We build small drills, cranes and work platforms, and I want our own base to put under them: a rubber track undercarriage whose track width the driver can change. They go in through yard gates, then need a wide stance to work. Figure on 50 a year. 5,650 kg sits on the deck and the whole machine should weigh 7.5 t. Closed up it has to be under 2.05 m wide over everything. Opened out I want at least 2 m over the belts. The change must take no more than 10 seconds, standing on concrete with the full load on. Keep it under 2.8 m long, with the seat for the machine no higher than 420 mm, 200 mm of ground clearance between the tracks, and no more than 80 kPa on the ground.

It travels at 2 km/h and has to climb a 50% ramp and still steer on it, even when narrow. The machine on top supplies oil at 25 MPa: 60 L/min for each track, plus 10 L/min a side for the width. Our hoses come with ISO 8434-1 ends, 15L for travel and 8L for the small lines. The upper frames aren't drawn yet, so pick the bolt pattern and tell us. If someone hits stop or a hose bursts, it must not roll away or change width. It'll live in mud and grit, and a fitter must be able to tension the belts and grease the width mechanism with the machine still on top.

I'd like to land at about €18,000 in parts and labour. We have the usual heavy fabrication shop: welding, lathes, saws, paint, machining centres, a press brake, a laser and a boring mill. Around us are foundries, gear cutters, heat treaters, forges, platers, rubber moulders, spring makers and hydraulics dealers.

The designer's answer:

**What the gate, the ramp and the kerb ask for**

The machine weighs 7,500 kg, or 73.6 kN. Three cases size most of it.

- Ramp: on a 50% slope each track carries 16.5 kN of gravity and about 1.6 kN of rolling drag. Steering scrubs the belts sideways. At friction 0.8, with 1.35 m of belt on the ground and the tracks 1.44 m apart, that adds about 12.3 kN. The harder-working track needs about 30 kN.
- Width change: half the weight at friction 0.8 drags each belt with 29.4 kN.
- Kerb: one arm of a side carries all of that side's load.

**Belt and stance**

At 80 kPa and 1.35 m of contact, a 300 mm belt gives 91 kPa and fails. A 400 mm belt gives 68 kPa. I take the stock size 400 x 72.5 with 74 links, which wraps to 2,535 mm overall.

The belt centres move from 1,440 to 1,840 mm apart, 200 mm a side. That is 1,840 mm over the belts closed and 2,240 mm open.

**Arms that pass each other**

Each side frame hangs on two square arms that slide in a centre frame. There are three ways to arrange left and right arms.

- In line, in one channel: each tail must stop at the middle when closed. Fully out, only about 195 mm is left between tail pad and mouth.
- One above the other: this adds a 100 mm channel pitch. Upward, it lifts the deck from 370 to 470 mm, over the limit. Split up and down, it leaves no slack in seat height and almost none in ground clearance.
- Side by side: each tail reaches 195 mm past the middle when out, so the supports are about 590 mm apart.

The deck load and about 210 kg of centre frame put 14.4 kN on each arm, 470 mm outside the middle of the liners' blades. The tail reaction is 14.4 x 470/590 = 11.5 kN side by side, against 34.7 kN in line. Side by side wins.

In the kerb case an arm carries 28.7 kN. A 60 mm bar would see 28,700 x 470/36,000 = 375 MPa, beyond S355. An 80 mm bar, less its side pad seats, has 82,500 mm³ and sees 164 MPa, or 82 MPa at rest.

The arms run on phosphor bronze: a liner above and below in the mouth, four pads at the tail and one on each flank near the mouth. The pads are cut from plate with graphite plugs, since no grease gun reaches those near the mouth. The top and bottom faces stay plain where bending is greatest. Shims under the pads take up weld error and wear. The play is 1 mm upright and 1.5 mm across.

**Moving the tracks under load**

Closing is the hard direction, since the cylinders pull. Ground drag 315 mm below the arms adds to the load's moment, so each arm's tail reaction rises to (14.4 x 470 + 14.7 x 315)/590 = 19.3 kN and its mouth reaction to 33.7 kN. At friction 0.15, two arms cost 16 kN. With the ground's 30 kN the need is 46 kN a side.

Two 50/30 cylinders a side pull 2 x 1,257 mm² x 25 MPa = 62.8 kN. One cylinder of the same pull would need about a 71 mm bore, and with its trunnion ring a block deeper than the 90 mm that these take under the deck.

At 30 mm/s the stroke takes 6.7 s and 7 L/min a side. A double pilot-operated check valve on each side locks the oil in. The cylinders end the travel. Bolted stops under the arms catch it 4 mm later if a pin is out.

The cylinders' trunnions turn in dry bushes, 25 mm in bore and 8 mm long, since no grease gun reaches the upper ones. Each trunnion fills 7 mm of its bush. A stalled cylinder pushes with 49 kN, which puts 140 MPa on both bushes; steel-backed PTFE bears about 250 at rest. While the tracks move, a cylinder needs at most 23 kN, or 66 MPa, against about 140 in slow swivelling.

**Drive**

I buy the drive whole: a 45 cm³ piston motor, a spring-applied brake and a 50:1 planetary gearbox. It gives 45 cm³ x 25 MPa/2π x 50 x 0.83 = 7.4 kN m. On the 18-tooth sprocket's 207.7 mm pitch radius that is 35.6 kN of pull, against 30 needed. At 153°/s the belt runs 2.0 km/h and the motor takes 57 L/min before leakage.

The drive bolts to a 25 mm plate with twelve M16 on a 250 mm circle. Torque loads each bolt with 4.9 kN and the belt's pull adds 3.0 kN, which clamping friction carries. Two gussets brace the plate across the end plate. Its seat is machined after welding, because welding would pull it out of true.

**Holding the idler in reverse**

With the motor stalled in reverse, both belt runs pull on the idler: 2 x 35.6 = 71 kN. Two nested springs of 606 N/mm together, squeezed 120 mm, hold 73 kN. After 35 mm of recoil they reach 94 kN, which puts 94,000/1,963 = 48 MPa on the 50 mm grease piston. That piston gives 70 mm of take-up, worked by a grease gun through a window in the beam.

**Rollers in mud**

Seven bottom rollers a side carry 5.3 kN each on average. Each runs on two flanged bronze bushes in oil, behind triple-lip seals that run on hardened rings. A single top roller carries the return run.

**Frames and processes**

Cast side frames would need large left and right patterns for 50 of each a year. The cost aim rules them out. Each beam is instead a 10 mm S355 channel, laser-cut and bent, open below so that the rollers sit up inside it. The centre frame is two welded housings under one 10 mm deck.

- Roller halves: 1,600 a year justify a forging die. They are 42CrMo4, welded in pairs and hardened on the tread.
- Idler and sprocket: 100 of each a year suit sand casting in 42CrMo4, then machining and induction hardening.
- Arms and slide blocks: sawn S355 bar, machined only where something fits.
- Pins, shafts, seal rings and bushes: turned.

**Hoses that follow the gauge**

Steel elbows lead the hoses out of each motor guard. They then make a free loop to unions behind the rear housing, and the loop rolls as the track moves. The main hoses' legs are 260 mm apart, which keeps them at their R130 limit. Steel pipes join each lock valve to its cylinders.

**Assembly and service**

The centre frame is welded and painted, the trunnion bushes are pressed in, and the cylinders hang below it. Each side frame is built up with tensioner, idler, rollers and drive, then slid in. Stops and rod pins follow. The liners go in only then: the tail pads stand 89 mm high and would not pass the liners' 81 mm gap. Then come hoses, belts and covers.

Nipples on the liners and in the arm tails are reached at the housing mouths. Those in the heads of the cylinder pins are reached with the tracks out, from the gaps between centre frame and belts, as the frame is too low to crawl under. The host bolts down with sixteen M12, four at each cylinder block on 82 x 56 mm. Measured forward from the deck's middle, the blocks lie at -355 and 255 mm on the left and at -255 and 355 mm on the right, all 220 mm off the centre line.

**Check against the brief**

- Deck load 5,650 kg: met in the arms, at 164 MPa in the kerb case, where S355 this thick yields at 325. The welded housing mouths and the drive mount, the latter estimated at 130 MPa, are to be tested.
- Machine 7.5 t: the budget of 1,840 kg gives 7,490 kg. My estimate of the finished pieces is 2,015 kg, so expect a miss of about 165 kg until one is weighed. That much must come out of the steelwork, first out of the solid arms, with their kerb stress worked out anew.
- Width: met, 1,840 mm closed, where 2,050 is the limit, and 2,240 mm open, where you want at least 2,000.
- Width change in 10 s: met by calculation, 6.7 s with 62.8 kN against 46.
- Length and seat height: met, at most 2,555 mm of the 2,800 with the take-up right out, and 370 mm of the 420.
- Ground clearance 200 mm: met in the middle, with 236 mm under the port plates and about 220 mm under the hoses. Missed at the rear, where the motor guards hang 75 mm above the ground and reach 110 mm inboard of each belt. That is the price of a motor beside the sprocket. A shorter drive, ending within the belt's width, would cure it; if none is sold, can you accept 75 mm there?
- Ground pressure: met, 68 kPa, or 70 at the heavier estimate, against 80.
- Speed 2 km/h: to be tested, since 60 L/min leaves only 4% for leakage. If it falls short, the drive's second speed, switched through the pilot line, must reach it.
- Ramp with steering: missed in a tight turn. The drive pulls 35.6 kN against 30, but at friction 0.8 one belt grips with only 26 kN on the slope, so a tight turn slips. On ramps the host's control must allow only wide curves; how wide has to be tested. Would that be enough steering for you?
- Supply: met, 25 MPa, with 7 of the 10 L/min a side for the width; travel's 57 of 60 hangs on the speed test. Hose ends: met, with 15L unions for travel, 8L unions for drain and pilot, and 8L fittings under the lock valves for the width hoses.
- Holding on stop or burst hose: brakes and lock valves are fitted, to be tested. Missed if a steel pipe beyond a lock valve breaks, since the valve does not cover it. Each cylinder must carry its own lock valve instead, with a plain manifold for the host's 8L hoses. Where these valves sit, and how their pipes pass the cylinder blocks, has to be worked out.
- Service with the machine on: met. Belt tension, liners, tail pads and cylinder pins are reached with a grease gun. The flank pads near the mouths and the cylinders' trunnions are out of its reach, and need no grease.
- Mud and grit: not shown. Rollers and idlers have triple-lip seals, but the arms have no wipers at the housing mouths yet. Those have to be designed, and the bronze's wear tested in grit.
- €18,000: not costed; parts and hours have to be priced before release. Laser-cut plate, sawn bar, a stock belt and a bought drive serve it.

The recoil springs beat the reverse stall by only 2%, which the spread of spring steel can use up. So the press that squeezes each pair also measures it, and the nut is turned on until the pair holds 73 kN.

Cranes and platforms can tip over on closed tracks, and without a sensor the driver would have to look. So each gauge cylinder has an inductive switch near its head, which closes only in the last 10 mm or so of the stroke. That makes two a side, with M12 plugs for the host's cables. The host must block work until all four report full stroke, and closing until it is stowed.

The model that follows has neither the lock valves on the cylinders, nor the wipers, nor the lighter steelwork yet. All three hold up its release, and so does the steering limit. So does the rear clearance, until a shorter drive is found or you accept 75 mm.

design.py (build123d, millimetres) builds the pieces and their assembly, and ends with product, the parts list, where each made piece names the folder of its shop programs. Its other words: bodies: what moves as one, the first standing still; joins: how the copies of a body hold; joints: a tree, each at 0 in the pose drawn; stops: copies that meet at the end of a range; couples: gears, screws, belts and cables; rolls: how it runs on the floor; springs: their two ends; cables: drawn only; order: each copy with the way it comes from, and how far; show: about six seconds of the product at work; along: threaded on before the wire is fixed; carries: the load of its use; yearly: how many are made in a year; spec: the ratings, loads, sizes and flows of such a product; drives: what moves each axis; tools: tool points with their payload. Part 1 of 3:

FILE: design.py
"""Rubber track undercarriage with a sliding gauge, for a machine of 7.5 t.

X points forward to the idlers, Y to the left, Z up. On a track, w is the distance outward from the belt's
middle plane, and side is 1 on the left and -1 on the right.
"""
import math

from build123d import *


SIDES = {"left": 1, "right": -1}
HALF_GAUGE = 920
GAUGE_STROKE = 200  # each side
LEAD_IN = 1
PRESS, BUSH_PRESS, SEAL_PRESS, SEAL_SQUEEZE = 0.04, 0.07, 0.3, 0.12
CLEAR = {6: 6.6, 8: 9, 10: 11, 12: 13.5, 14: 15.5, 16: 17.5}  # ISO 273, medium

# Centre frame
PLATE = 10
SLIDE_Z = 315  # the height of arms and cylinders
CHANNEL = 90
CHANNEL_PITCH = CHANNEL + PLATE
STAGGER = CHANNEL_PITCH / 2  # the left arms and cylinders lie so far back, the right ones so far forward
HOUSING_X, HOUSING_LENGTH, HOUSING_WIDTH = 525, 946, 230
DECK_Z = SLIDE_Z + CHANNEL / 2  # underside
FLOOR_Z, FLOOR_WIDTH = SLIDE_Z - CHANNEL / 2 - PLATE, 220
DECK_WAIST, DECK_NOTCH, DECK_NOTCH_R = 860, 820, 50
TAB_LENGTH, TAB_HEIGHT, TAB_PITCH, TAB_COUNT, TAB_PLAY = 90, 5, 166, 6, 0.4
MOUTH_HEIGHT, MOUTH_THICK, MOUTH_OPENING = 126, 15, CHANNEL + 2
RIB_Y, RIB_HEIGHT = 220, 35
PORT_HOLE = 40

# Gauge cylinders and their blocks
CYLINDER_X = 305
BARREL_D, BORE_D, ROD_D = 60, 50, 30
BARREL_BASE, BARREL_HEAD, BASE_THICK, HEAD_THICK = -185, 235, 20, 50  # from the middle of the block
BARREL_PORTS, BANJO_D, BANJO_Z = (-157, 170), 24, 38
END_SWITCH_X, END_SWITCH = 178, ((22, 26, 38), (12, 22, 78))  # its boss and its body: diameter, from and to so far from the barrel's axis
TRUNNION_BUSH_D, TRUNNION_BUSH = 28, 8
TRUNNION_D, TRUNNION_PLAY, RING_D, RING_WIDTH = 25, 0.2, 72, 30  # the barrel swivels on upright trunnions, which stand on a ring
BLOCK_LENGTH, BLOCK_WIDTH, BLOCK_HEIGHT = 110, 84, 45
BLOCK_BORE, RING_GROOVE_D, RING_GROOVE = BARREL_D + 2, RING_D + 1, RING_WIDTH + 3
BLOCK_SCREWS = (82, 56)
PIN_Y, PIN_D, PIN_HEAD_D, PIN_HEAD = 755, 25, 36, 6
EYE_D, EYE_HEIGHT, EYE_PLAY = 50, 40, 3
LUG_THICK, LUG_WIDTH, LUG_R, LUG_STRAIGHT = 15, 80, 28, 20
PIN_GRIP = EYE_HEIGHT + 2 * (EYE_PLAY + LUG_THICK)
CLIP_GROOVE_D, CLIP_GROOVE, CLIP_THICK, PIN_TIP = 23.9, 1.3, 1.2, 6  # DIN 471, 25 x 1.2

# Arms
ARM, ARM_REACH, ARM_PROUD, ARM_LEAD_IN = 80, 195, 3, 3  # an arm ends ARM_REACH past the middle of the machine
FRONT_ARM_END_W = -25  # clear of the push rod
PAD_LENGTH, PAD_WIDTH, PAD_THICK, PAD_R, PAD_PLAY, PAD_LEAD_IN = 80, 50, 8, 7, 0.3, 2
PAD_STATIONS, PAD_SCREW_SUNK = (55, 615), 1.5  # four pads at an arm's tail, and one on each flank near the mouth
SHIM_THICK = 1.5  # the mean: each pad is shimmed, from 0 to 3, to the frames as welded and again as it wears
PLAY_UPRIGHT, PLAY_ACROSS = 1, 1.5  # an arm's whole play in its channel
LINER_WIDTH, LINER_BLADE, LINER_HEAD, LINER_SCREWS = 75, 75, 15, 50
LINER_FACE = (ARM + PLAY_UPRIGHT) / 2  # from the arm's axis
LINER_THICK, LINER_HEIGHT = CHANNEL / 2 - LINER_FACE, MOUTH_HEIGHT / 2 - LINER_FACE
LINER_SCREWS_Z = (MOUTH_OPENING + MOUTH_HEIGHT) / 4 - LINER_FACE
GREASE_HOLE_D, GROOVE_WIDTH, GROOVE_DEPTH = 4, 5, 1.5
PAD_GROOVE, PAD_GROOVE_X, LINER_GROOVE, LINER_GROOVE_X, LINER_WAY_X = 34, -24, 56, -45, 5
NIPPLE_TAP, NIPPLE_THREAD = (6, 7, 1), 5.5  # d, depth, pitch; DIN 71412 A M6
STOP_LENGTH, STOP_WIDTH, STOP_THICK, STOP_SCREWS, STOP_SPARE = 60, 32, 15, 28, 4
STOP_AT = sum(PAD_STATIONS) / 2  # so no pad runs over the stop's slot

# Side frames
BEAM_WIDTH, BEAM_BEND_R = 250, 12
BEAM_REAR, BEAM_TOP_END, BEAM_NOSE, NOSE_Z, NOSE_CHAMFER = -730, 1080, 1120, 342, 22
BEAM_TOP = SLIDE_Z + ARM / 2 + PLATE
WALL_W = BEAM_WIDTH / 2
INSIDE_W = WALL_W - PLATE
FLAT_W = INSIDE_W - BEAM_BEND_R
ARM_PLAY = 0.6
IDLER_SLOT_X, IDLER_SLOT_WIDTH, IDLER_SLOT_R = 755, 104, 20
STRIP_THICK, STRIP_W, STRIP_WIDTH, STRIP_END, STRIP_POINT = 15, 86, 36, BEAM_NOSE, 26
HEAVY_PLATE = 20
END_PLATE_HEIGHT, END_PLATE_PROUD = 224, 5
BULKHEAD_BOTTOM, BULKHEAD_SLOT, FIT_UP = 200, 48, 0.6
GUSSET_LENGTH, GUSSET_Z = 80, 205
DRIVE_GUSSET_WIDTH, DRIVE_GUSSET_END_W, DRIVE_GUSSET_CORNER, DRIVE_GUSSET_DZ = 50, 122, 15, 97
DRIVE_GUSSET_TOE, DRIVE_GUSSET_KNEE_W, DRIVE_GUSSET_R = (130, 10), -35, 50
RAIL_X, RAIL_LENGTH, RAIL_WIDTH, RAIL_HEIGHT, RAIL_PLAY = 730, 370, 30, 20, 1
PLUG_WELD_D, PLUG_WELDS_X = 16, (850, 970)  # upper rail, lower rail
SIGHT_HOLE_D, SIGHT_HOLE = 24, (906, 250)
RIDGE_LEG, RIDGE_WALL, RIDGE_LENGTH, RIDGES_X = 50, 5, 560, (-700, 170)
BRACKET_BASE, BRACKET_TOP, BRACKET_THICK, BRACKET_TOE, BRACKET_FLANK_R = 222, 116, 25, 10, 110
COVER_THICK = 4
VALVE_X, WINDOW, ACCESS_COVER, ACCESS_SCREWS = 237, (116, 70), (196, 100), 154

# Belt, rubber track 400 x 72.5 x 74; depths are measured outward from its inner face
BELT_WIDTH, BELT_LINKS, BELT_PITCH = 400, 74, 72.5
CARCASS, TREAD_HEIGHT, WRAP_R = 40, 25, 190
BELT_SECTION = [(82, 0), (94, 14), (BELT_WIDTH / 2, 22), (BELT_WIDTH / 2, CARCASS)]  # w, depth
BAR_FOOT, BAR_FACE, BAR_FOOT_W, BAR_FACE_W = 58, 42, (12, 199), (26, 180)
HORN_HEIGHT, HORN_FOOT, HORN_TIP, HORN_W = 22, 30, 18, (22, 42)
POCKET_MOUTH, POCKET_END, POCKET_DEPTH, POCKET_WIDTH = 57, 24, 29, 40

# Rollers
ROLLER_D, ROLLER_WAIST_D, ROLLER_HALF, ROLLER_FLANK = 130, 80, 80, (44, 50)
ROLLERS_X = (-650, -460, -265, 25, 215, 505, 700)
ROLLER_Z = CARCASS + TREAD_HEIGHT + ROLLER_D / 2
TOP_ROLLER = (10, 468)
ROLLER_SHAFT_D, ROLLER_SEAT_D, ROLLER_SHAFT_END = 35, 30, 116
ROLLER_BUSH_D, ROLLER_BUSH_W, ROLLER_OIL_D, ROLLER_SEAL_D, WELD_BEVEL = 43, 62, 50, 72, 4
BUSH_LENGTH, BUSH_FLANGE, SEAL_WIDTH, END_FLOAT, SHAFT_PLAY = 40, 3, 14, 0.3, 0.16
OIL_PLUG_D, OIL_PLUG_PITCH, OIL_PLUG_LENGTH, OIL_WAY_DEPTH, OIL_CROSS_D, OIL_CROSS_DEPTH = 12, 1.5, 10, 110, 5, 106
COLLAR_LENGTH, COLLAR_THICK, COLLAR_EAR, COLLAR_ROUND_D, COLLAR_W, COLLAR_BOLTS = 112, 32, 28, 53, 100, 84
SEAL_RING_D, SEAL_LEAD_IN, MUD_FLANGE_D, MUD_GAP = 52, (1.5, 3), 78, 1
ROLLER_THRUST_W = ROLLER_BUSH_W + BUSH_FLANGE + END_FLOAT
STRIP_Z = ROLLER_Z + COLLAR_EAR
BEAM_BOTTOM = STRIP_Z + STRIP_THICK

# Travel drive and sprocket
SPROCKET = (-1005, 258)
TEETH, TOOTH_TIP_R, TOOTH_FOOT, TOOTH_TIP, TOOTH_WIDTH, TOOTH_FILLET = 18, 216, 50, 20, 32, 6
SPROCKET_WEB, SPROCKET_WEB_D = 24, 336
TOOLING_HOLE_D = 7  # for the screws that hold a large piece on the mill
SPROCKET_TOOLING, IDLER_TOOLING, DRIVE_TOOLING = (372, 6, 0), (260, 6, 0), (320, 4, 22.5)  # circle, count, first angle
CORD_R = TEETH * BELT_PITCH / (2 * math.pi)
HUB_SPIGOT_D, HUB_CIRCLE, HUB_FLANGE_D, HUB_FLANGE = 265, 300, 330, 22
CASE_SPIGOT_D, CASE_CIRCLE, CASE_FLANGE_D, CASE_FLANGE = 210, 250, 285, 23
DRIVE_BOLTS, DRIVE_PLATE_W, SPIGOT_PLAY = 12, -98, 0.1
DRIVE_PLATE_THICK, SPOT_FACE_D, SPOT_FACE = 25, 292, 1
DRIVE_BACK_W = DRIVE_PLATE_W + SPOT_FACE - DRIVE_PLATE_THICK
DRUM_STEPS = ((226, 117), (200, 144), (176, 160))  # diameter, w of its face
MOTOR_D, MOTOR_ROOM_D, MOTOR_REAR_W, MOTOR_SHAFT_D = 180, 124, -190, 30
PISTONS, PISTON_CIRCLE, MOTOR_PISTON_D, PISTON_BARREL_D, SWASH_ANGLE = 9, 68, 18, 96, 16  # 45 cm3 a turn
MAIN_BEARING, MAIN_BEARINGS_W = (160, 200, 20), (-42, -4)
MODULE, RING_TEETH, FAST_SUN, SLOW_SUN, PLANETS = 2, 90, 12, 18, 3
SLOW_STAGE_W, FAST_STAGE_W, SLOW_POST_D, FAST_POST_D = (30, 74), (88, 112), 36, 28
FAST_PLANET, SLOW_PLANET = (RING_TEETH - FAST_SUN) / 2, (RING_TEETH - SLOW_SUN) / 2
FAST_ORBIT, SLOW_ORBIT = MODULE * (FAST_SUN + FAST_PLANET) / 2, MODULE * (SLOW_SUN + SLOW_PLANET) / 2
CARRIER_RATIO = RING_TEETH / SLOW_SUN
FAST_PLANET_RATIO = (1 + CARRIER_RATIO) * RING_TEETH / FAST_PLANET
DRIVE_RATIO = (1 + RING_TEETH / FAST_SUN) * (1 + CARRIER_RATIO) - 1
# The ports lie symmetric about the drive's axis, so it fits either side: the upper main port drives forward, and the upper of two drains is used.
VALVE_BLOCK, MOTOR_PORT_X, PORT_THREAD, PORT_GRIP = (130, 124, 74), 88, 12, 10
MAIN_ROW_W, MAIN_DZ, SMALL_ROW_W, DRAIN_DZ = -266, 24, -228, 32

# Motor guard
GUARD_R, GUARD_THICK, GUARD_BEND_R, GUARD_W, GUARD_WIDTH, GUARD_SLOPE = 183, 6, 12, -107, 203, 22.5
GUARD_CORNER = GUARD_R * math.tan(math.radians(22.5))
GUARD_FRONT = BEAM_REAR - HEAVY_PLATE - SPROCKET[0]
GUARD_HOLES = [(50, 27, 18), (50, 84, 18), (105, 27, 22), (105, 84, 22), (159, 45, 8), (159, 82, 8)]  # down the slope, from the cover, d
GUARD_TOP_HOLES = [(38, 16, 7), (38, 86, 7)]  # x, from the cover, d
COVER_W = GUARD_W - GUARD_WIDTH
COVER_TAB, COVER_TAB_HOLE, REAR_TAB_X, FRONT_TAB_AT = (30, 33), 19, -52, 165
HOSE_WINDOW, WINDOW_R = (55, 90), 4
TRIM_WALL, TRIM_LEG = 2, 6

# Idler and tensioner
IDLER = (1020, 270)
IDLER_RIM, IDLER_SHOULDER_R, IDLER_SHOULDER, IDLER_INNER_R, IDLER_WEB = 40, 166, 88, 146, 20
IDLER_HUB_D, IDLER_HUB, CAST_DRAFT, CAST_FILLET = 106, 136, 2, 5
IDLER_SHAFT_D, IDLER_SEAT_D, IDLER_SHAFT_END = 45, 40, 113
IDLER_BUSH_D, IDLER_BUSH_W, THRUST_RING_D, IDLER_SEAL_D = 55, 50, 66, 85
IDLER_THRUST_W = IDLER_BUSH_W + BUSH_FLANGE + END_FLOAT
SLIDE_HEIGHT, SLIDE_THICK, SLIDE_BACK, SLIDE_FRONT, SLIDE_PLAY = 70, 45, 195, 50, 1
SLIDE_W = INSIDE_W - SLIDE_PLAY - SLIDE_THICK
RAIL_DZ = (SLIDE_HEIGHT + RAIL_PLAY + RAIL_HEIGHT) / 2
YOKE_THICK, YOKE_SOCKET, YOKE_SCREWS_DZ = 60, 20, 18
YOKE_X = IDLER[0] - SLIDE_BACK - YOKE_THICK
TAKE_UP, TAKEN_UP, RECOIL = 70, 50, 35
GREASE_BORE, GREASE_BARREL_D, GREASE_FLANGE, GREASE_FLOOR, GREASE_SPIGOT = 50, 82, 30, 24, 55
GREASE_WAY_D, GREASE_VALVE_D, GREASE_VALVE_PITCH, GREASE_VALVE_THREAD = 8, 14, 1.5, 16
VALVE_FLAT_W, VALVE_WASHER = 78, (20, 1.5)
GREASE_PISTON, PISTON_STUD, U_CUP, U_CUP_AT = 65, 26, (40, 8), 10
PUSH_ROD_D, GLAND_THICK, GLAND_CIRCLE, GLAND_SCREW_COUNT = 40, 18, 66, 6
SPRING_D, SPRING_WIRE, SPRING_COILS, SPRING_FITTED, SPRING_FREE = 160, 32, 11, 540, 660  # hot-coiled and preset, 56 kN preload
INNER_SPRING_D, INNER_WIRE, INNER_COILS, INNER_FREE = 90, 18, 20, 630  # wound the other way, 17 kN preload
SPRING_PILOT_D, INNER_PILOT_D, SPRING_STEP, PILOT_LEAD_IN = 92, 50, 15, 2
INNER_FITTED = SPRING_FITTED - 2 * SPRING_STEP
SEAT_THICK, SEAT_PILOT, SEAT_BOLTS = 20, 30, 110
TIE_D, TIE_THREAD_D, TIE_STUD, TIE_TAIL, TIE_TAIL_THREAD, THREAD_RELIEF = 48, 24, 34, 36, 46, 6
TOMMY_D, TOMMY_AT = 10, 20  # for the bar that tightens piston and tie rod, so far from the shoulder
FLANGE_X = VALVE_X - GREASE_FLANGE / 2
GREASE_MOUTH = GREASE_FLOOR + GREASE_PISTON + TAKE_UP
PISTON_X = FLANGE_X + GREASE_FLOOR + TAKEN_UP
PUSH_ROD_LENGTH = YOKE_X + YOKE_SOCKET - PISTON_X - GREASE_PISTON
SEAT_X = FLANGE_X - SPRING_FITTED - SEAT_THICK
TIE_BODY = SPRING_FITTED - GREASE_SPIGOT - SEAT_PILOT - RECOIL
TIE_SHANK = RECOIL + SEAT_PILOT + SEAT_THICK + TIE_TAIL

# Oil lines
MAIN_UNION = (22, 12, 27, 19, 38, 30, 7)  # ISO 8434-1, 15L: thread, bore, flats, length before and behind its shoulder, the nut's flats and height
SMALL_UNION = (14, 6, 19, 17, 34, 19, 6)  # ISO 8434-1, 8L
UNION_PITCH, UNION_PLAY = 1.5, 0.5
PORT_PLATE_X, PORT_PLATE_Y, PORT_PLATE_THICK = -HOUSING_X - CHANNEL_PITCH - PLATE / 2, 400, 15
PORT_PLATE_OUTLINE = [(0, 346), (-70, 346), (-88, 328), (-88, 268), (-48, 236), (-8, 236), (-8, 273), (0, 273)]  # x, z
MAIN_LINES, SMALL_LINES, PORT_RISE = (MAIN_DZ, -MAIN_DZ), (DRAIN_DZ, 0), 24  # above the drive's axis: forward, reverse; drain, pilot
MAIN_PORTS = [(-28, SPROCKET[1] + PORT_RISE + dz) for dz in MAIN_LINES]
SMALL_PORTS = [(-70, SPROCKET[1] + PORT_RISE + dz) for dz in SMALL_LINES]
PORTS = [(port, MAIN_UNION) for port in MAIN_PORTS] + [(port, SMALL_UNION) for port in SMALL_PORTS]
LOCK_VALVE, LOCK_VALVE_Z, LOCK_SCREWS, LOCK_SCREWS_Z = (70, 30, 54), 296, 40, 342
LOCK_PORTS_Z, LOCK_FEEDS, LOCK_FITTING = (308, 330), ((-12, -7), (12, 7)), 12
MAIN_ELBOW, SMALL_ELBOW = (15, 30, 27, 26, 45), (8, 20, 17, 17, 30)  # tube, its bend's radius, the nut's flats, the ferrule's diameter and length
MAIN_ELBOW_X, SMALL_ELBOW_X, ELBOW_END_W, ELBOW_NUT = 217, 239, -346, 18  # they pass the cover's window so far ahead of the drive's axis
MAIN_HOSE_D, SMALL_HOSE_D, HOSE_BEND_R, HOSE_SWING = 20, 13, 130, 60  # EN 857 2SC: DN12 bends to R130, DN6 to R75
PIPE_D, PIPE_BEND_R, PIPE_ASIDE = 8, 28, 84


# ---------------------------------------------------------------- shared shapes

def half_section(points):
    """A closed outline of (radius, z), to be revolved about Z."""
    with BuildSketch(Plane.XZ) as section:
        with BuildLine():
            Polyline(points, close=True)
        make_face()
    return section.sketch


def turned(points):
    with BuildPart() as part:
        revolve(half_section(points), Axis.Z)
    return part.part


def ring(bore, outside, length):
    with BuildPart() as part:
        with BuildSketch():
            Circle(outside / 2)
            Circle(bore / 2, mode=Mode.SUBTRACT)
        extrude(amount=length)
    return part.part


def tapped(d, depth, pitch):
    """A blind tapped hole that goes down from z = 0: the thread, then its core hole three pitches deeper."""
    core, bottom = (d - pitch) / 2, depth + 3 * pitch
    return turned([(0, 0), (d / 2, 0), (d / 2, -depth), (core, -depth), (core, -bottom), (0, -bottom - core * math.tan(math.radians(20)))])


def blind_hole(d, depth):
    """It goes down from z = 0, and ends in the drill's point."""
    return turned([(0, 0), (d / 2, 0), (d / 2, -depth), (0, -depth - 0.3 * d)])


def rims(part, diameter):
    """The round edges of that diameter, from the lowest up."""
    return part.edges().filter_by(GeomType.CIRCLE).filter_by(lambda edge: abs(2 * edge.radius - diameter) < 0.01).sort_by(Axis.Z)


def circle_of(diameter, count, first=None):
    """Places on a bolt circle; the first lies half a step off the X axis unless its angle is given."""
    turns = [math.radians(360 * k / count + (180 / count if first is None else first)) for k in range(count)]
    return [(diameter / 2 * math.cos(t), diameter / 2 * math.sin(t)) for t in turns]


def arms_x(side):
    return [x - side * STAGGER for x in (-HOUSING_X, HOUSING_X)]


def cylinders_x(side):
    return [x - side * STAGGER for x in (-CYLINDER_X, CYLINDER_X)]


WEBS_X = [x + k * CHANNEL_PITCH for x in (-HOUSING_X, HOUSING_X) for k in (-1, 0, 1)]
ON_FLOOR = (Align.CENTER, Align.CENTER, Align.MIN)


# ---------------------------------------------------------------- centre frame

def make_deck():
    """One plate over both housings and the cylinders. The host stands on the housings, between their mouths, and is bolted through it into the saddles: sixteen M12."""
    corner = (HOUSING_LENGTH - DECK_WAIST) / 2
    with BuildPart() as deck:
        with BuildSketch() as outline:
            Rectangle(2 * HOUSING_X + HOUSING_WIDTH, HOUSING_LENGTH)
            for side in SIDES.values():
                with Locations(Pos(0, side * HOUSING_LENGTH / 2) * Rot(0, 0, 90 + 90 * side)):
                    Trapezoid(DECK_NOTCH, corner, 45, align=(Align.CENTER, Align.MIN), mode=Mode.SUBTRACT)
                with Locations([(x, side * (RIB_Y + port)) for x in cylinders_x(side) for port in BARREL_PORTS]):
                    Circle(PORT_HOLE / 2, mode=Mode.SUBTRACT)
                with Locations([(x, side * RIB_Y) for x in cylinders_x(side)]):
                    with GridLocations(*BLOCK_SCREWS, 2, 2):
                        Circle(CLEAR[12] / 2, mode=Mode.SUBTRACT)
            fillet(outline.vertices().filter_by(lambda v: math.isclose(abs(v.Y), DECK_WAIST / 2)), DECK_NOTCH_R)
            with Locations([(x, 0) for x in WEBS_X]):
                with GridLocations(0, TAB_PITCH, 1, TAB_COUNT):
                    Rectangle(PLATE + TAB_PLAY, TAB_LENGTH + TAB_PLAY, mode=Mode.SUBTRACT)
        extrude(amount=PLATE)
    return deck.part


def make_housing_web():
    with BuildPart() as web:
        with BuildSketch():
            Rectangle(HOUSING_LENGTH, CHANNEL)
            with Locations((0, (CHANNEL + TAB_HEIGHT) / 2)):
                with GridLocations(TAB_PITCH, 0, TAB_COUNT, 1):
                    Rectangle(TAB_LENGTH, TAB_HEIGHT)
        extrude(amount=PLATE)
    return web.part


def make_housing_floor():
    """The arm stops run in its two slots"""
    slot_y = STOP_AT - ARM_REACH - GAUGE_STROKE / 2
    with BuildPart() as floor:
        with BuildSketch():
            Rectangle(FLOOR_WIDTH, HOUSING_LENGTH)
            with Locations([(-side * STAGGER, side * slot_y) for side in SIDES.values()]):
                RectangleRounded(STOP_WIDTH + 4, STOP_LENGTH + GAUGE_STROKE + 2 * STOP_SPARE, 5, mode=Mode.SUBTRACT)
        extrude(amount=PLATE)
    return floor.part


MOUTH_TAPS = [(j * LINER_SCREWS / 2 - STAGGER, k * (LINER_FACE + LINER_SCREWS_Z)) for j in (-1, 1) for k in (-1, 1)]


def make_housing_mouth():
    with BuildPart() as mouth:
        with BuildSketch():
            RectangleRounded(HOUSING_WIDTH, MOUTH_HEIGHT, 6)
            RectangleRounded(CHANNEL_PITCH + MOUTH_OPENING, MOUTH_OPENING, 3, mode=Mode.SUBTRACT)
            with Locations(MOUTH_TAPS):
                Circle(8 / 2, mode=Mode.SUBTRACT)
        extrude(amount=MOUTH_THICK)
    return mouth.part


LINER_HOLES = [(LINER_HEAD, k * LINER_SCREWS / 2, LINER_SCREWS_Z) for k in (-1, 1)]
LINER_NIPPLE = Pos(LINER_HEAD, 0, LINER_SCREWS_Z) * Rot(0, 90, 0)


def make_mouth_liner():
    """One lies over and one under the arm, which so needs no seat where it bends most. The arm runs on z = 0, and the head is screwed to the mouth"""
    with BuildPart() as liner:
        with BuildSketch(Plane.XZ) as section:
            Rectangle(LINER_BLADE, LINER_THICK, align=(Align.MAX, Align.MIN))
            Rectangle(LINER_HEAD, LINER_HEIGHT, align=Align.MIN)
            chamfer(section.vertices().group_by(Axis.Y)[0], PAD_LEAD_IN)
        extrude(amount=LINER_WIDTH / 2, both=True)
        with BuildSketch():
            SlotCenterPoint(((LINER_WAY_X + LINER_GROOVE_X) / 2, 0), (LINER_WAY_X, 0), GROOVE_WIDTH)
            with Locations((LINER_GROOVE_X, 0)):
                SlotCenterToCenter(LINER_GROOVE, GROOVE_WIDTH, rotation=90)
        extrude(amount=GROOVE_DEPTH, mode=Mode.SUBTRACT)
        with Locations((LINER_WAY_X, 0, 0)):
            Cylinder(GREASE_HOLE_D / 2, LINER_SCREWS_Z, align=ON_FLOOR, mode=Mode.SUBTRACT)
        with Locations(LINER_NIPPLE):
            add(tapped(*NIPPLE_TAP), mode=Mode.SUBTRACT)
        with Locations([Pos(hole) * Rot(0, 90, 0) for hole in LINER_HOLES]):
            Hole(CLEAR[8] / 2)
    return liner.part


def make_grease_nipple():
    with BuildPart() as nipple:
        add(hexagon(7, 3))
        revolve(half_section([(0, -NIPPLE_THREAD), (NIPPLE_TAP[0] / 2, -NIPPLE_THREAD), (NIPPLE_TAP[0] / 2, 3), (2.4, 4), (2.4, 6), (3.2, 7.5), (2, 10), (0, 10)]), Axis.Z)
    return nipple.part


LONG_RIB = 2 * CYLINDER_X - BLOCK_LENGTH
BAY_X = HOUSING_X - CHANNEL_PITCH - PLATE / 2
SHORT_RIB = BAY_X - (CYLINDER_X - STAGGER + BLOCK_LENGTH / 2)
RIB_Z = DECK_Z - RIB_HEIGHT / 2
RIB_TAPS = [(k * LOCK_SCREWS / 2, LOCK_SCREWS_Z - RIB_Z) for k in (-1, 1)]


def make_long_rib():
    with BuildPart() as rib:
        with BuildSketch():
            Rectangle(LONG_RIB, RIB_HEIGHT)
            with Locations(RIB_TAPS):
                Circle(6 / 2, mode=Mode.SUBTRACT)
        extrude(amount=PLATE)
    return rib.part


def make_short_rib():
    """It takes a cylinder's thrust from the block to the housing, and has the block's section"""
    with BuildPart() as rib:
        Box(SHORT_RIB, BLOCK_WIDTH, BLOCK_HEIGHT)
    return rib.part


def make_block_packer():
    """The same for a block that lies next to the housing"""
    with BuildPart() as packer:
        Box(BLOCK_WIDTH, BLOCK_HEIGHT, PLATE, align=ON_FLOOR)
    return packer.part


def block_half(hole):
    """Half of a cylinder block, about the barrel's axis Z, on the +Y side. It bears one trunnion and leaves the barrel free."""
    with BuildPart() as half:
        Box(BLOCK_LENGTH, BLOCK_HEIGHT, BLOCK_WIDTH, align=(Align.CENTER, Align.MIN, Align.CENTER))
        Cylinder(BLOCK_BORE / 2, BLOCK_WIDTH, mode=Mode.SUBTRACT)
        Cylinder(RING_GROOVE_D / 2, RING_GROOVE, mode=Mode.SUBTRACT)
        with BuildSketch(Plane.XZ):
            Circle(TRUNNION_BUSH_D / 2)
            with GridLocations(*BLOCK_SCREWS, 2, 2):
                Circle(hole / 2)
        extrude(amount=-BLOCK_HEIGHT, mode=Mode.SUBTRACT)
    return half.part


def make_cylinder_saddle():
    """Its threads take the cap's screws from below and the host's bolts from above."""
    return block_half(12)


def make_cylinder_cap():
    return block_half(CLEAR[12])


def make_trunnion_bush():
    """It runs dry, since no grease gun reaches the upper trunnion."""
    return ring(TRUNNION_D, TRUNNION_BUSH_D + BUSH_PRESS, TRUNNION_BUSH)


def make_port_plate():
    """It bears the bulkhead unions on which the host's hoses end"""
    with BuildPart() as plate:
        with BuildSketch():
            Polygon(PORT_PLATE_OUTLINE, align=None)
            for port, (d, *_) in PORTS:
                with Locations(port):
                    Circle((d + UNION_PLAY) / 2, mode=Mode.SUBTRACT)
        extrude(amount=PORT_PLATE_THICK)
    return plate.part


def union(d, bore, flats, before, behind, *_):
    with BuildPart() as part:
        add(hexagon(flats, 7))
        with Locations((0, 0, -behind)):
            Cylinder(d / 2, behind + before, align=ON_FLOOR)
        Hole(bore / 2)
    return part.part


def make_main_union():
    return union(*MAIN_UNION)


def make_small_union():
    return union(*SMALL_UNION)


def union_nut(d, *sizes):
    with BuildPart() as nut:
        add(hexagon(*sizes[-2:]))
        Hole(d / 2)
    return nut.part


def make_main_union_nut():
    return union_nut(*MAIN_UNION)


def make_small_union_nut():
    return union_nut(*SMALL_UNION)


def make_lock_valve():
    length, thick, height = LOCK_VALVE
    with BuildPart() as valve:
        Box(length, thick, height, align=ON_FLOOR)
        with Locations([(0, 0, z - LOCK_VALVE_Z) for z in LOCK_PORTS_Z]):
            Cylinder(7, length + 2 * LOCK_FITTING, rotation=(0, 90, 0))
        with Locations([(x, y, -LOCK_FITTING) for x, y in LOCK_FEEDS]):
            Cylinder(7, LOCK_FITTING, align=ON_FLOOR)
        with Locations([(x, 0, LOCK_SCREWS_Z - LOCK_VALVE_Z) for x, _ in RIB_TAPS]):
            Cylinder(CLEAR[6] / 2, thick, rotation=(90, 0, 0), mode=Mode.SUBTRACT)
    return valve.part


def make_cylinder_barrel():
    """Along X, with a banjo on each port and two trunnions. The switch near its head meets the rod's stop tube only at full stroke."""
    with BuildPart() as barrel:
        with BuildSketch(Plane.YZ.offset(BARREL_BASE)):
            Circle(BARREL_D / 2)
        extrude(amount=BARREL_HEAD - BARREL_BASE)
        chamfer(barrel.edges().filter_by(GeomType.CIRCLE), 3)
        Cylinder(RING_D / 2, RING_WIDTH, rotation=(0, 90, 0))
        Cylinder((TRUNNION_D - TRUNNION_PLAY) / 2, 2 * BLOCK_HEIGHT - 1)
        chamfer(rims(barrel, TRUNNION_D - TRUNNION_PLAY), LEAD_IN / 2)
        with Locations([(x, 0, 0) for x in BARREL_PORTS]):
            Cylinder(BANJO_D / 2, BANJO_Z + 6, align=ON_FLOOR)
        with BuildSketch(Plane.XY.offset(BANJO_Z + 6)):
            with Locations([(x, 0) for x in BARREL_PORTS]):
                RegularPolygon(19 / 2, 6, major_radius=False)
        extrude(amount=7)
        with BuildSketch(Plane.YZ.offset(BARREL_BASE + BASE_THICK)):
            Circle(BORE_D / 2)
        extrude(amount=BARREL_HEAD - HEAD_THICK - BARREL_BASE - BASE_THICK, mode=Mode.SUBTRACT)
        with BuildSketch(Plane.YZ):
            Circle(ROD_D / 2 + 0.05)
        extrude(amount=BARREL_HEAD, mode=Mode.SUBTRACT)
        with Locations([(x, 0, 0) for x in BARREL_PORTS]):
            Cylinder(3, BANJO_Z, align=ON_FLOOR, mode=Mode.SUBTRACT)
        for d, start, end in END_SWITCH:
            with Locations(Pos(END_SWITCH_X, 0, 0) * Rot(90, 0, 0) * Pos(0, 0, start)):
                Cylinder(d / 2, end - start, align=ON_FLOOR)
    return barrel.part


def make_cylinder_rod():
    """Piston, stop tube, rod and eye, fully out."""
    piston_x, eye_x = BARREL_BASE + BASE_THICK + GAUGE_STROKE, PIN_Y - RIB_Y
    with BuildPart() as rod:
        for d, end in ((BORE_D - 0.1, piston_x + 50), (BORE_D - 8, BARREL_HEAD - HEAD_THICK), (ROD_D, eye_x)):
            with BuildSketch(Plane.YZ.offset(piston_x)):
                Circle(d / 2)
            extrude(amount=end - piston_x)
        with Locations((eye_x, 0, 0)):
            Cylinder(EYE_D / 2, EYE_HEIGHT)
            Cylinder(PIN_D / 2, EYE_HEIGHT, mode=Mode.SUBTRACT)
    return rod.part


PIN_SHANK_D = PIN_D - 0.06
PIN_OUTLINE = [
    (PIN_SHANK_D / 2 - LEAD_IN, -PIN_GRIP - CLIP_GROOVE - PIN_TIP), (PIN_SHANK_D / 2, -PIN_GRIP - CLIP_GROOVE - PIN_TIP + LEAD_IN),
    (PIN_SHANK_D / 2, -PIN_GRIP - CLIP_GROOVE - 0.2), (CLIP_GROOVE_D / 2, -PIN_GRIP - CLIP_GROOVE - 0.2),
    (CLIP_GROOVE_D / 2, -PIN_GRIP - 0.2), (PIN_SHANK_D / 2, -PIN_GRIP - 0.2), (PIN_SHANK_D / 2, 0),
    (PIN_HEAD_D / 2, 0), (PIN_HEAD_D / 2, PIN_HEAD - LEAD_IN), (PIN_HEAD_D / 2 - LEAD_IN, PIN_HEAD)]


def make_cylinder_pin():
    """A nipple in its head greases the rod's eye."""
    with BuildPart() as pin:
        revolve(half_section([(0, PIN_OUTLINE[0][1]), *PIN_OUTLINE, (0, PIN_HEAD)]), Axis.Z)
        with Locations(Pos(0, 0, PIN_HEAD)):
            add(tapped(*NIPPLE_TAP), mode=Mode.SUBTRACT)
            add(blind_hole(NIPPLE_TAP[0] - NIPPLE_TAP[2], PIN_HEAD + PIN_GRIP / 2 + GREASE_HOLE_D), mode=Mode.SUBTRACT)
        with Locations(Pos(0, 0, -PIN_GRIP / 2) * Rot(90, 0, 0)):
            Hole(GREASE_HOLE_D / 2)
    return pin.part


def make_circlip():
    with BuildPart() as clip:
        with BuildSketch():
            Circle(CLIP_GROOVE_D / 2 + 3.5)
            Circle(CLIP_GROOVE_D / 2, mode=Mode.SUBTRACT)
            Rectangle(3, PIN_D, align=(Align.CENTER, Align.MIN), mode=Mode.SUBTRACT)
        extrude(amount=CLIP_THICK)
    return clip.part


# ---------------------------------------------------------------- side frames

NOSE_HOLES = [(PLUG_WELDS_X[0], IDLER[1] + RAIL_DZ, PLUG_WELD_D), (PLUG_WELDS_X[1], IDLER[1] - RAIL_DZ, PLUG_WELD_D), (*SIGHT_HOLE, SIGHT_HOLE_D)]
NOSE_OUTLINE = [(BEAM_TOP_END, NOSE_Z), (BEAM_NOSE - NOSE_CHAMFER, NOSE_Z), (BEAM_NOSE, NOSE_Z - NOSE_CHAMFER)]
ACCESS_TAPS = [(VALVE_X + k * ACCESS_SCREWS / 2, IDLER[1]) for k in (-1, 1)]
ARM_NOTCH, ARM_NOTCH_Z = ARM + ARM_PLAY, SLIDE_Z - (ARM + ARM_PLAY) / 2


def side_beam(side):
    """A channel that is open below. The rear arm passes through both walls, the front arm through the inner one."""
    rear_x, front_x = arms_x(side)
    depth = BEAM_TOP - BEAM_BOTTOM
    with BuildPart() as beam:
        with BuildSketch(Plane.YZ.offset(BEAM_REAR)):
            with Locations((0, BEAM_BOTTOM)):
                RectangleRounded(BEAM_WIDTH, 2 * depth, BEAM_BEND_R + PLATE)
                RectangleRounded(2 * INSIDE_W, 2 * (depth - PLATE), BEAM_BEND_R, mode=Mode.SUBTRACT)
                Rectangle(BEAM_WIDTH, depth, align=(Align.CENTER, Align.MAX), mode=Mode.SUBTRACT)
        extrude(amount=BEAM_NOSE - BEAM_REAR)
        with BuildSketch(Plane.XZ):
            Polygon(*NOSE_OUTLINE, (BEAM_NOSE, BEAM_TOP), (BEAM_TOP_END, BEAM_TOP), align=None)
            with Locations([(x, z) for x, z, d in NOSE_HOLES if d == PLUG_WELD_D]):
                Circle(PLUG_WELD_D / 2)
            with Locations(SIGHT_HOLE):
                Circle(SIGHT_HOLE_D / 2)
        extrude(amount=WALL_W, both=True, mode=Mode.SUBTRACT)
        with BuildSketch(Plane.XY.offset(BEAM_TOP)):
            with Locations((IDLER_SLOT_X, 0)):
                RectangleRounded(2 * (BEAM_NOSE - IDLER_SLOT_X), IDLER_SLOT_WIDTH, IDLER_SLOT_R, align=(Align.MIN, Align.CENTER))
        extrude(amount=-PLATE, mode=Mode.SUBTRACT)
        with Locations([(x, wall * (FLAT_W + WALL_W) / 2, ARM_NOTCH_Z) for x, wall in ((rear_x, 1), (rear_x, -1), (front_x, -side))]):
            Box(ARM_NOTCH, WALL_W - FLAT_W, depth, align=ON_FLOOR, mode=Mode.SUBTRACT)
        with BuildSketch(Plane.XZ):
            with Locations((VALVE_X, IDLER[1])):
                SlotOverall(*WINDOW)
            with Locations(ACCESS_TAPS):
                Circle(8 / 2)
        extrude(amount=-side * WALL_W, mode=Mode.SUBTRACT)
    return beam.part


def make_left_beam():
    return side_beam(1)


def make_right_beam():
    return side_beam(-1)


STRIP_TAPS = [(x + k * COLLAR_BOLTS / 2, COLLAR_W) for x in ROLLERS_X for k in (-1, 1)]


def make_foot_strip():
    outer = STRIP_W + STRIP_WIDTH
    with BuildPart() as strip:
        with BuildSketch():
            Polygon((BEAM_REAR, STRIP_W), (STRIP_END, STRIP_W), (STRIP_END, outer - STRIP_POINT), (STRIP_END - STRIP_POINT, outer), (BEAM_REAR, outer), align=None)
            with Locations(STRIP_TAPS):
                Circle(14 / 2, mode=Mode.SUBTRACT)
        extrude(amount=STRIP_THICK)
    return strip.part


END_PLATE_W = (COVER_W - COVER_THICK, WALL_W + END_PLATE_PROUD)


def make_end_plate():
    with BuildPart() as plate:
        with BuildSketch():
            RectangleRounded(END_PLATE_W[1] - END_PLATE_W[0], END_PLATE_HEIGHT, 3)
        extrude(amount=HEAVY_PLATE)
    return plate.part


def make_end_gusset():
    """It closes the beam's rear from below, and backs the end plate against the belt's pull."""
    with BuildPart() as gusset:
        Box(GUSSET_LENGTH, 2 * INSIDE_W - FIT_UP, PLATE, align=(Align.MIN, Align.CENTER, Align.MIN))
    return gusset.part


SEAT_TAPS = [(0, k * SEAT_BOLTS / 2) for k in (-1, 1)]


def make_bulkhead():
    """About the tensioner's axis. One seats the recoil spring, two flank the front arm"""
    top, bottom = BEAM_TOP - PLATE - IDLER[1], BULKHEAD_BOTTOM - IDLER[1]
    with BuildPart() as plate:
        with BuildSketch() as outline:
            with Locations((0, bottom)):
                Rectangle(2 * INSIDE_W - FIT_UP, top - bottom, align=(Align.CENTER, Align.MIN))
            chamfer(outline.vertices().group_by(Axis.Y)[-1], BEAM_BEND_R)
            with Locations((0, bottom)):
                SlotCenterToCenter(-2 * bottom, BULKHEAD_SLOT, rotation=90, mode=Mode.SUBTRACT)
            with GridLocations(SEAT_BOLTS, 0, 2, 1):
                Circle(CLEAR[12] / 2, mode=Mode.SUBTRACT)
        extrude(amount=HEAVY_PLATE)
    return plate.part


def guard_corners(inset):
    """The upper half of the guard's outline about the sprocket's axis, from the rear to the end plate."""
    r, slope = GUARD_R - inset, math.radians(GUARD_SLOPE)
    corner, knee = r * math.tan(math.radians(22.5)), GUARD_CORNER - inset * math.tan(slope / 2)
    return [(-r, 0), (-r, corner), (-corner, r), (knee, r), (GUARD_FRONT, r - (GUARD_FRONT - knee) * math.tan(slope))]


def guard_outline(inset, radius):
    upper = guard_corners(inset)[1:]
    with BuildSketch() as outline:
        Polygon(*upper[::-1], *[(x, -y) for x, y in upper], align=None)
        fillet(outline.vertices().filter_by(lambda v: v.X < GUARD_FRONT - 1), radius)
    return outline.sketch


GUARD_KNEE = Pos(GUARD_CORNER, GUARD_R) * Rot(0, 0, -GUARD_SLOPE)  # X runs down the guard's sloping face
GUARD_SLOPE_LENGTH = (GUARD_FRONT - GUARD_CORNER) / math.cos(math.radians(GUARD_SLOPE))
COVER_TABS = [Pos(REAR_TAB_X, GUARD_R - GUARD_THICK), GUARD_KNEE * Pos(FRONT_TAB_AT, -GUARD_THICK)]
COVER_SCREWS = [(p.X, k * p.Y) for k in (1, -1) for p in ((tab * Pos(0, -COVER_TAB_HOLE)).position for tab in COVER_TABS)]


def from_cover(side, distance):
    return GUARD_WIDTH - distance if side > 0 else distance


def guard_half(side=0):
    """Half of the band round the motor. The upper halves have holes for hoses that leave upward."""
    with BuildPart() as guard:
        with BuildSketch():
            add(guard_outline(0, GUARD_BEND_R + GUARD_THICK))
            add(guard_outline(GUARD_THICK, GUARD_BEND_R), mode=Mode.SUBTRACT)
            Rectangle(4 * GUARD_R, GUARD_R, align=(Align.CENTER, Align.MAX), mode=Mode.SUBTRACT)
            with Locations(GUARD_KNEE * Pos(GUARD_SLOPE_LENGTH, 0)):
                Rectangle(GUARD_R, GUARD_R, align=(Align.MIN, Align.CENTER), mode=Mode.SUBTRACT)
        extrude(amount=GUARD_WIDTH)
        for face, holes in ((GUARD_KNEE, GUARD_HOLES), (Pos(0, GUARD_R), GUARD_TOP_HOLES)) if side else ():
            for x, distance, d in holes:
                with Locations(face * Pos(x, 0, from_cover(side, distance))):
                    Cylinder(d / 2, 4 * GUARD_THICK, rotation=(90, 0, 0), mode=Mode.SUBTRACT)
    return guard.part


def make_left_guard_top():
    return guard_half(1)


def make_right_guard_top():
    return guard_half(-1)


def make_guard_bottom():
    return guard_half()


def make_drive_plate():
    """Face of the travel drive: bore 210 H8, twelve M16 on 250. It is faced, bored and drilled once the side frame is welded."""
    with BuildPart() as plate:
        with BuildSketch():
            add(guard_outline(GUARD_THICK, GUARD_BEND_R))
            Circle(CASE_SPIGOT_D / 2, mode=Mode.SUBTRACT)
            with Locations(circle_of(CASE_CIRCLE, DRIVE_BOLTS)):
                Circle(CLEAR[16] / 2, mode=Mode.SUBTRACT)
            with Locations(circle_of(*DRIVE_TOOLING)):
                Circle(TOOLING_HOLE_D / 2, mode=Mode.SUBTRACT)
        extrude(amount=DRIVE_PLATE_THICK)
        with BuildSketch(Plane.XY.offset(DRIVE_PLATE_THICK)):
            Circle(SPOT_FACE_D / 2)
        extrude(amount=-SPOT_FACE, mode=Mode.SUBTRACT)
        chamfer(rims(plate, CASE_SPIGOT_D)[-1], LEAD_IN)
    return plate.part


def make_drive_gusset():
    """One above and one below the sprocket's front brace the drive plate across the end plate. x = 0 is the end plate, y is w."""
    foot, (toe, toe_height), width = DRIVE_PLATE_W + SPOT_FACE, DRIVE_GUSSET_TOE, DRIVE_GUSSET_WIDTH
    with BuildPart() as gusset:
        with BuildSketch() as outline:
            Polygon((0, foot), (0, DRIVE_GUSSET_END_W), (-width, DRIVE_GUSSET_END_W), (-width, DRIVE_GUSSET_KNEE_W), (-toe, foot + toe_height), (-toe, foot), align=None)
            chamfer(outline.vertices().group_by(Axis.Y)[-1].sort_by(Axis.X)[0], DRIVE_GUSSET_CORNER)
            fillet(outline.vertices().sort_by_distance((-width, DRIVE_GUSSET_KNEE_W))[0], DRIVE_GUSSET_R)
        extrude(amount=PLATE)
    return gusset.part


def make_cover_tab():
    with BuildPart() as tab:
        with BuildSketch() as outline:
            Rectangle(*COVER_TAB, align=(Align.CENTER, Align.MAX))
            fillet(outline.vertices().group_by(Axis.Y)[0], 10)
            with Locations((0, -COVER_TAB_HOLE)):
                Circle(8 / 2, mode=Mode.SUBTRACT)
        extrude(amount=PLATE)
    return tab.part


def make_motor_cover():
    with BuildPart() as cover:
        with BuildSketch():
            add(guard_outline(1, 6))
            with Locations((GUARD_FRONT, 0)):
                RectangleRounded(2 * HOSE_WINDOW[0], HOSE_WINDOW[1], WINDOW_R, mode=Mode.SUBTRACT)
                Rectangle(2, 2 * GUARD_R, mode=Mode.SUBTRACT)
            with Locations(COVER_SCREWS):
                Circle(CLEAR[8] / 2, mode=Mode.SUBTRACT)
        extrude(amount=COVER_THICK)
    return cover.part


def make_window_trim():
    """It keeps the hoses off the cover's cut edge."""
    with BuildPart() as trim:
        for grow, start, end, mode in ((TRIM_LEG, -TRIM_WALL, COVER_THICK + TRIM_WALL, Mode.ADD), (2 * TRIM_LEG, 0, COVER_THICK, Mode.SUBTRACT),
                                       (0, 0, COVER_THICK, Mode.ADD), (-TRIM_WALL, -TRIM_WALL, COVER_THICK + TRIM_WALL, Mode.SUBTRACT)):
            with BuildSketch(Plane.XY.offset(start)):
                with Locations((GUARD_FRONT, 0)):
                    RectangleRounded(2 * (HOSE_WINDOW[0] + grow), HOSE_WINDOW[1] + 2 * grow, WINDOW_R + grow)
            extrude(amount=end - start, mode=mode)
        split(bisect_by=Plane.YZ.offset(GUARD_FRONT), keep=Keep.BOTTOM)
    return trim.part


def make_access_cover():
    with BuildPart() as cover:
        with BuildSketch():
            SlotOverall(*ACCESS_COVER)
            with GridLocations(ACCESS_SCREWS, 0, 2, 1):
                Circle(CLEAR[8] / 2, mode=Mode.SUBTRACT)
        extrude(amount=COVER_THICK)
    return cover.part


REAR_ARM_LENGTH = ARM_REACH + HALF_GAUGE + WALL_W + ARM_PROUD
FRONT_ARM_LENGTH = ARM_REACH + HALF_GAUGE + FRONT_ARM_END_W
PAD_FACES = {turn: PAD_THICK + SHIM_THICK - (CHANNEL - ARM - (PLAY_ACROSS if turn % 180 else PLAY_UPRIGHT)) / 2 for turn in (0, 90, 180, 270)}  # the depth of each face's seats
PADS = [(turn, x) for turn in PAD_FACES for x in (PAD_STATIONS if turn % 180 else PAD_STATIONS[:1])]
PAD_SEATS = [Pos(x, 0, 0) * Rot(turn, 0, 0) * Pos(0, 0, ARM / 2 - PAD_FACES[turn]) for turn, x in PADS]
STOP_TAPS_X = [STOP_AT + k * STOP_SCREWS / 2 for k in (-1, 1)]
PAD_TAP, STOP_TAP = (6, 12, 1), (10, 19, 1.5)  # d, depth, pitch
ARM_WAYS_X, ARM_NIPPLE = PAD_STATIONS[0] + PAD_GROOVE_X, Rot(0, -90, 0)
ARM_WAY_DEPTH = ARM_WAYS_X + GREASE_HOLE_D


def sliding_arm(length):
    """Square bar along X from its tail, with a seat for each wear pad. A nipple in the tail, reached through the housing's far mouth, greases the four pads there."""
    with BuildPart() as arm:
        Box(length, ARM, ARM, align=(Align.MIN, Align.CENTER, Align.CENTER))
        chamfer(arm.edges().group_by(Axis.X)[0], ARM_LEAD_IN)
        with BuildSketch(*[Plane(seat) for seat in PAD_SEATS]):
            RectangleRounded(PAD_LENGTH + PAD_PLAY, PAD_WIDTH + PAD_PLAY, PAD_R)
        extrude(amount=PAD_THICK, mode=Mode.SUBTRACT)
        with Locations(PAD_SEATS):
            add(tapped(*PAD_TAP), mode=Mode.SUBTRACT)
        with Locations([Pos(x, 0, -ARM / 2) * Rot(180, 0, 0) for x in STOP_TAPS_X]):
            add(tapped(*STOP_TAP), mode=Mode.SUBTRACT)
        with Locations(ARM_NIPPLE):
            add(tapped(*NIPPLE_TAP), mode=Mode.SUBTRACT)
            add(blind_hole(NIPPLE_TAP[0] - NIPPLE_TAP[2], ARM_WAY_DEPTH), mode=Mode.SUBTRACT)
        with Locations([Pos(ARM_WAYS_X, 0, 0) * Rot(turn, 0, 0) for turn in (0, 90)]):
            Hole(GREASE_HOLE_D / 2)
    return arm.part


def make_rear_arm():
    return sliding_arm(REAR_ARM_LENGTH)


def make_front_arm():
    return sliding_arm(FRONT_ARM_LENGTH)


PAD_SINK_D = 13.44 + 2 * PAD_SCREW_SUNK  # ISO 10642 M6


def make_wear_pad():
    """Softer than the channel, so that the pad is what wears. Its graphite plugs serve the flanks near the mouth, where no grease comes."""
    with BuildPart() as pad:
        with BuildSketch():
            RectangleRounded(PAD_LENGTH, PAD_WIDTH, PAD_R)
            with Locations((PAD_GROOVE_X, 0)):
                Circle(GREASE_HOLE_D / 2, mode=Mode.SUBTRACT)
        extrude(amount=PAD_THICK)
        chamfer(pad.faces().sort_by(Axis.Z)[-1].outer_wire().edges(), PAD_LEAD_IN)
        with BuildSketch(Plane.XY.offset(PAD_THICK)):
            with Locations((PAD_GROOVE_X, 0)):
                SlotCenterToCenter(PAD_GROOVE, GROOVE_WIDTH, rotation=90)
        extrude(amount=-GROOVE_DEPTH, mode=Mode.SUBTRACT)
        with Locations((0, 0, PAD_THICK)):
            CounterSinkHole(CLEAR[6] / 2, PAD_SINK_D / 2, counter_sink_angle=90)
    return pad.part


def make_pad_shim():
    with BuildPart() as shim:
        with BuildSketch():
            RectangleRounded(PAD_LENGTH, PAD_WIDTH, PAD_R)
            with Locations((0, 0), (PAD_GROOVE_X, 0)):
                Circle(CLEAR[6] / 2, mode=Mode.SUBTRACT)
        extrude(amount=SHIM_THICK)
    return shim.part


def make_arm_stop():
    with BuildPart() as stop:
        with BuildSketch():
            RectangleRounded(STOP_LENGTH, STOP_WIDTH, 5)
            with GridLocations(STOP_SCREWS, 0, 2, 1):
                Circle(CLEAR[10] / 2, mode=Mode.SUBTRACT)
        extrude(amount=STOP_THICK)
    return stop.part


def make_rod_lug():
    """About the pin; its foot lies toward +X."""
    foot = HALF_GAUGE - WALL_W - PIN_Y
    with BuildPart() as lug:
        with BuildSketch():
            with BuildLine():
                nose = CenterArc((0, 0), LUG_R, 120, 120)
                Polyline(nose @ 1, (foot - LUG_STRAIGHT, -LUG_WIDTH / 2), (foot, -LUG_WIDTH / 2), (foot, LUG_WIDTH / 2), (foot - LUG_STRAIGHT, LUG_WIDTH / 2), nose @ 0)
            make_face()
            Circle(PIN_D / 2, mode=Mode.SUBTRACT)
        extrude(amount=LUG_THICK)
    return lug.part


BRACKET_HEIGHT = TOP_ROLLER[1] - COLLAR_EAR - BEAM_TOP
BRACKET_TAP = (14, 22, 2)


def make_roller_bracket():
    with BuildPart() as bracket:
        with BuildSketch():
            with BuildLine():
                Polyline((0, 0), (BRACKET_BASE / 2, 0), (BRACKET_BASE / 2, BRACKET_TOE))
                RadiusArc((BRACKET_BASE / 2, BRACKET_TOE), (BRACKET_TOP / 2, BRACKET_HEIGHT), BRACKET_FLANK_R)
                Line((BRACKET_TOP / 2, BRACKET_HEIGHT), (0, BRACKET_HEIGHT))
                mirror(about=Plane.YZ)
            make_face()
        extrude(amount=BRACKET_THICK, dir=(0, 0, 1))
        with Locations([Pos(k * COLLAR_BOLTS / 2, BRACKET_HEIGHT, BRACKET_THICK / 2) * Rot(-90, 0, 0) for k in (-1, 1)]):
            add(tapped(*BRACKET_TAP), mode=Mode.SUBTRACT)
    return bracket.part


def make_ridge():
    """Angle bar, laid on its toes to shed mud."""
    with BuildPart() as ridge:
        with BuildSketch(Plane.YZ):
            Rectangle(RIDGE_LEG, RIDGE_WALL, align=Align.MIN)
            Rectangle(RIDGE_WALL, RIDGE_LEG, align=Align.MIN)
        extrude(amount=RIDGE_LENGTH)
    return ridge.part


def make_idler_rail():
    with BuildPart() as rail:
        Box(RAIL_LENGTH, RAIL_WIDTH, RAIL_HEIGHT, align=(Align.MIN, Align.CENTER, Align.CENTER))
    return rail.part

# ---------------------------------------------------------------- rollers

def seat_steps(bush_d, bush_w, flange_d, seal_d, face_w):
    """The mouth of a wheel's bore, going outward: bush seat, room for the bush's flange, seal seat."""
    seal_w = face_w - SEAL_WIDTH
    return [(bush_d / 2, bush_w - LEAD_IN), (bush_d / 2 + LEAD_IN, bush_w), (flange_d / 2 + 2, bush_w), (flange_d / 2 + 2, seal_w),
            (seal_d / 2, seal_w), (seal_d / 2, face_w - LEAD_IN), (seal_d / 2 + LEAD_IN, face_w)]


ROLLER_OUTSIDE = [(ROLLER_WAIST_D / 2 - WELD_BEVEL, 0), (ROLLER_WAIST_D / 2, WELD_BEVEL), (ROLLER_WAIST_D / 2, ROLLER_FLANK[0]),
                  (ROLLER_D / 2, ROLLER_FLANK[1]), (ROLLER_D / 2, ROLLER_HALF - 3), (ROLLER_D / 2 - 3, ROLLER_HALF)]
ROLLER_OIL_ROOM = [(ROLLER_OIL_D / 2, 0), (ROLLER_OIL_D / 2, ROLLER_BUSH_W - BUSH_LENGTH - 4), (ROLLER_BUSH_D / 2, ROLLER_BUSH_W - BUSH_LENGTH)]
ROLLER_MOUTH = seat_steps(ROLLER_BUSH_D, ROLLER_BUSH_W, SEAL_RING_D, ROLLER_SEAL_D, ROLLER_HALF)


def make_roller_half():
    """Two are welded at the waist, which clears the belt's guide horns."""
    return turned(ROLLER_OUTSIDE + ROLLER_MOUTH[::-1] + ROLLER_OIL_ROOM[::-1])


def bush_outline(seat_d, flange_d):
    r = (seat_d + BUSH_PRESS) / 2
    return [(r - 0.5, -BUSH_LENGTH), (r, -BUSH_LENGTH + 2), (r, 0), (flange_d / 2, 0), (flange_d / 2, BUSH_FLANGE)]


def bush(bore, seat_d, flange_d):
    """Its flange takes the thrust."""
    return turned([(bore / 2, -BUSH_LENGTH), *bush_outline(seat_d, flange_d), (bore / 2 + 0.5, BUSH_FLANGE), (bore / 2, BUSH_FLANGE - 0.5)])


def make_roller_bush():
    return bush(ROLLER_SHAFT_D, ROLLER_BUSH_D, SEAL_RING_D)


def make_idler_bush():
    return bush(IDLER_SHAFT_D, IDLER_BUSH_D, THRUST_RING_D)


def lip_seal(track_d, seat_d):
    """One lip keeps the oil in and two keep the mud out; they are drawn at their free size."""
    root, tip = track_d / 2 + 2, track_d / 2 - SEAL_SQUEEZE * (seat_d - track_d) / 2
    lips = [point for z in (1, 5, 9) for point in ((root, z), (tip, z + 1.5), (tip, z + 2.5))]
    return turned([((seat_d + SEAL_PRESS) / 2, 0), (root, 0), *lips, (root, SEAL_WIDTH), ((seat_d + SEAL_PRESS) / 2, SEAL_WIDTH)])


def make_roller_seal():
    return lip_seal(SEAL_RING_D, ROLLER_SEAL_D)


def make_idler_seal():
    return lip_seal(THRUST_RING_D, IDLER_SEAL_D)


def shaft_outline(d, seat_d, shoulder, end):
    r, seat = (d - SHAFT_PLAY) / 2, (seat_d + PRESS) / 2
    half = [(r, shoulder - 0.5), (r - 0.5, shoulder), (seat, shoulder), (seat, end - 2), (seat - 0.6, end)]
    return [(x, -z) for x, z in half[::-1]] + half


OIL_TAP_DEPTH = OIL_PLUG_LENGTH + 3


def wheel_shaft(d, seat_d, shoulder, end):
    """A fixed shaft; oil goes in at one end and comes out between the bushes."""
    core = (OIL_PLUG_D - OIL_PLUG_PITCH) / 2
    oil_way = [(OIL_PLUG_D / 2, end), (OIL_PLUG_D / 2, end - OIL_TAP_DEPTH), (core, end - OIL_TAP_DEPTH), (core, end - OIL_WAY_DEPTH), (0, end - OIL_WAY_DEPTH - core * math.tan(math.radians(20)))]
    with BuildPart() as shaft:
        revolve(half_section([(0, -end), *shaft_outline(d, seat_d, shoulder, end), *oil_way]), Axis.Z)
        with Locations((0, 0, end - OIL_CROSS_DEPTH)):
            Cylinder(OIL_CROSS_D / 2, d, rotation=(0, 90, 0), mode=Mode.SUBTRACT)
    return shaft.part


ROLLER_SHAFT = (ROLLER_SHAFT_D, ROLLER_SEAT_D, ROLLER_THRUST_W, ROLLER_SHAFT_END)
IDLER_SHAFT = (IDLER_SHAFT_D, IDLER_SEAT_D, IDLER_THRUST_W, IDLER_SHAFT_END)


def make_roller_shaft():
    return wheel_shaft(*ROLLER_SHAFT)


def make_idler_shaft():
    return wheel_shaft(*IDLER_SHAFT)
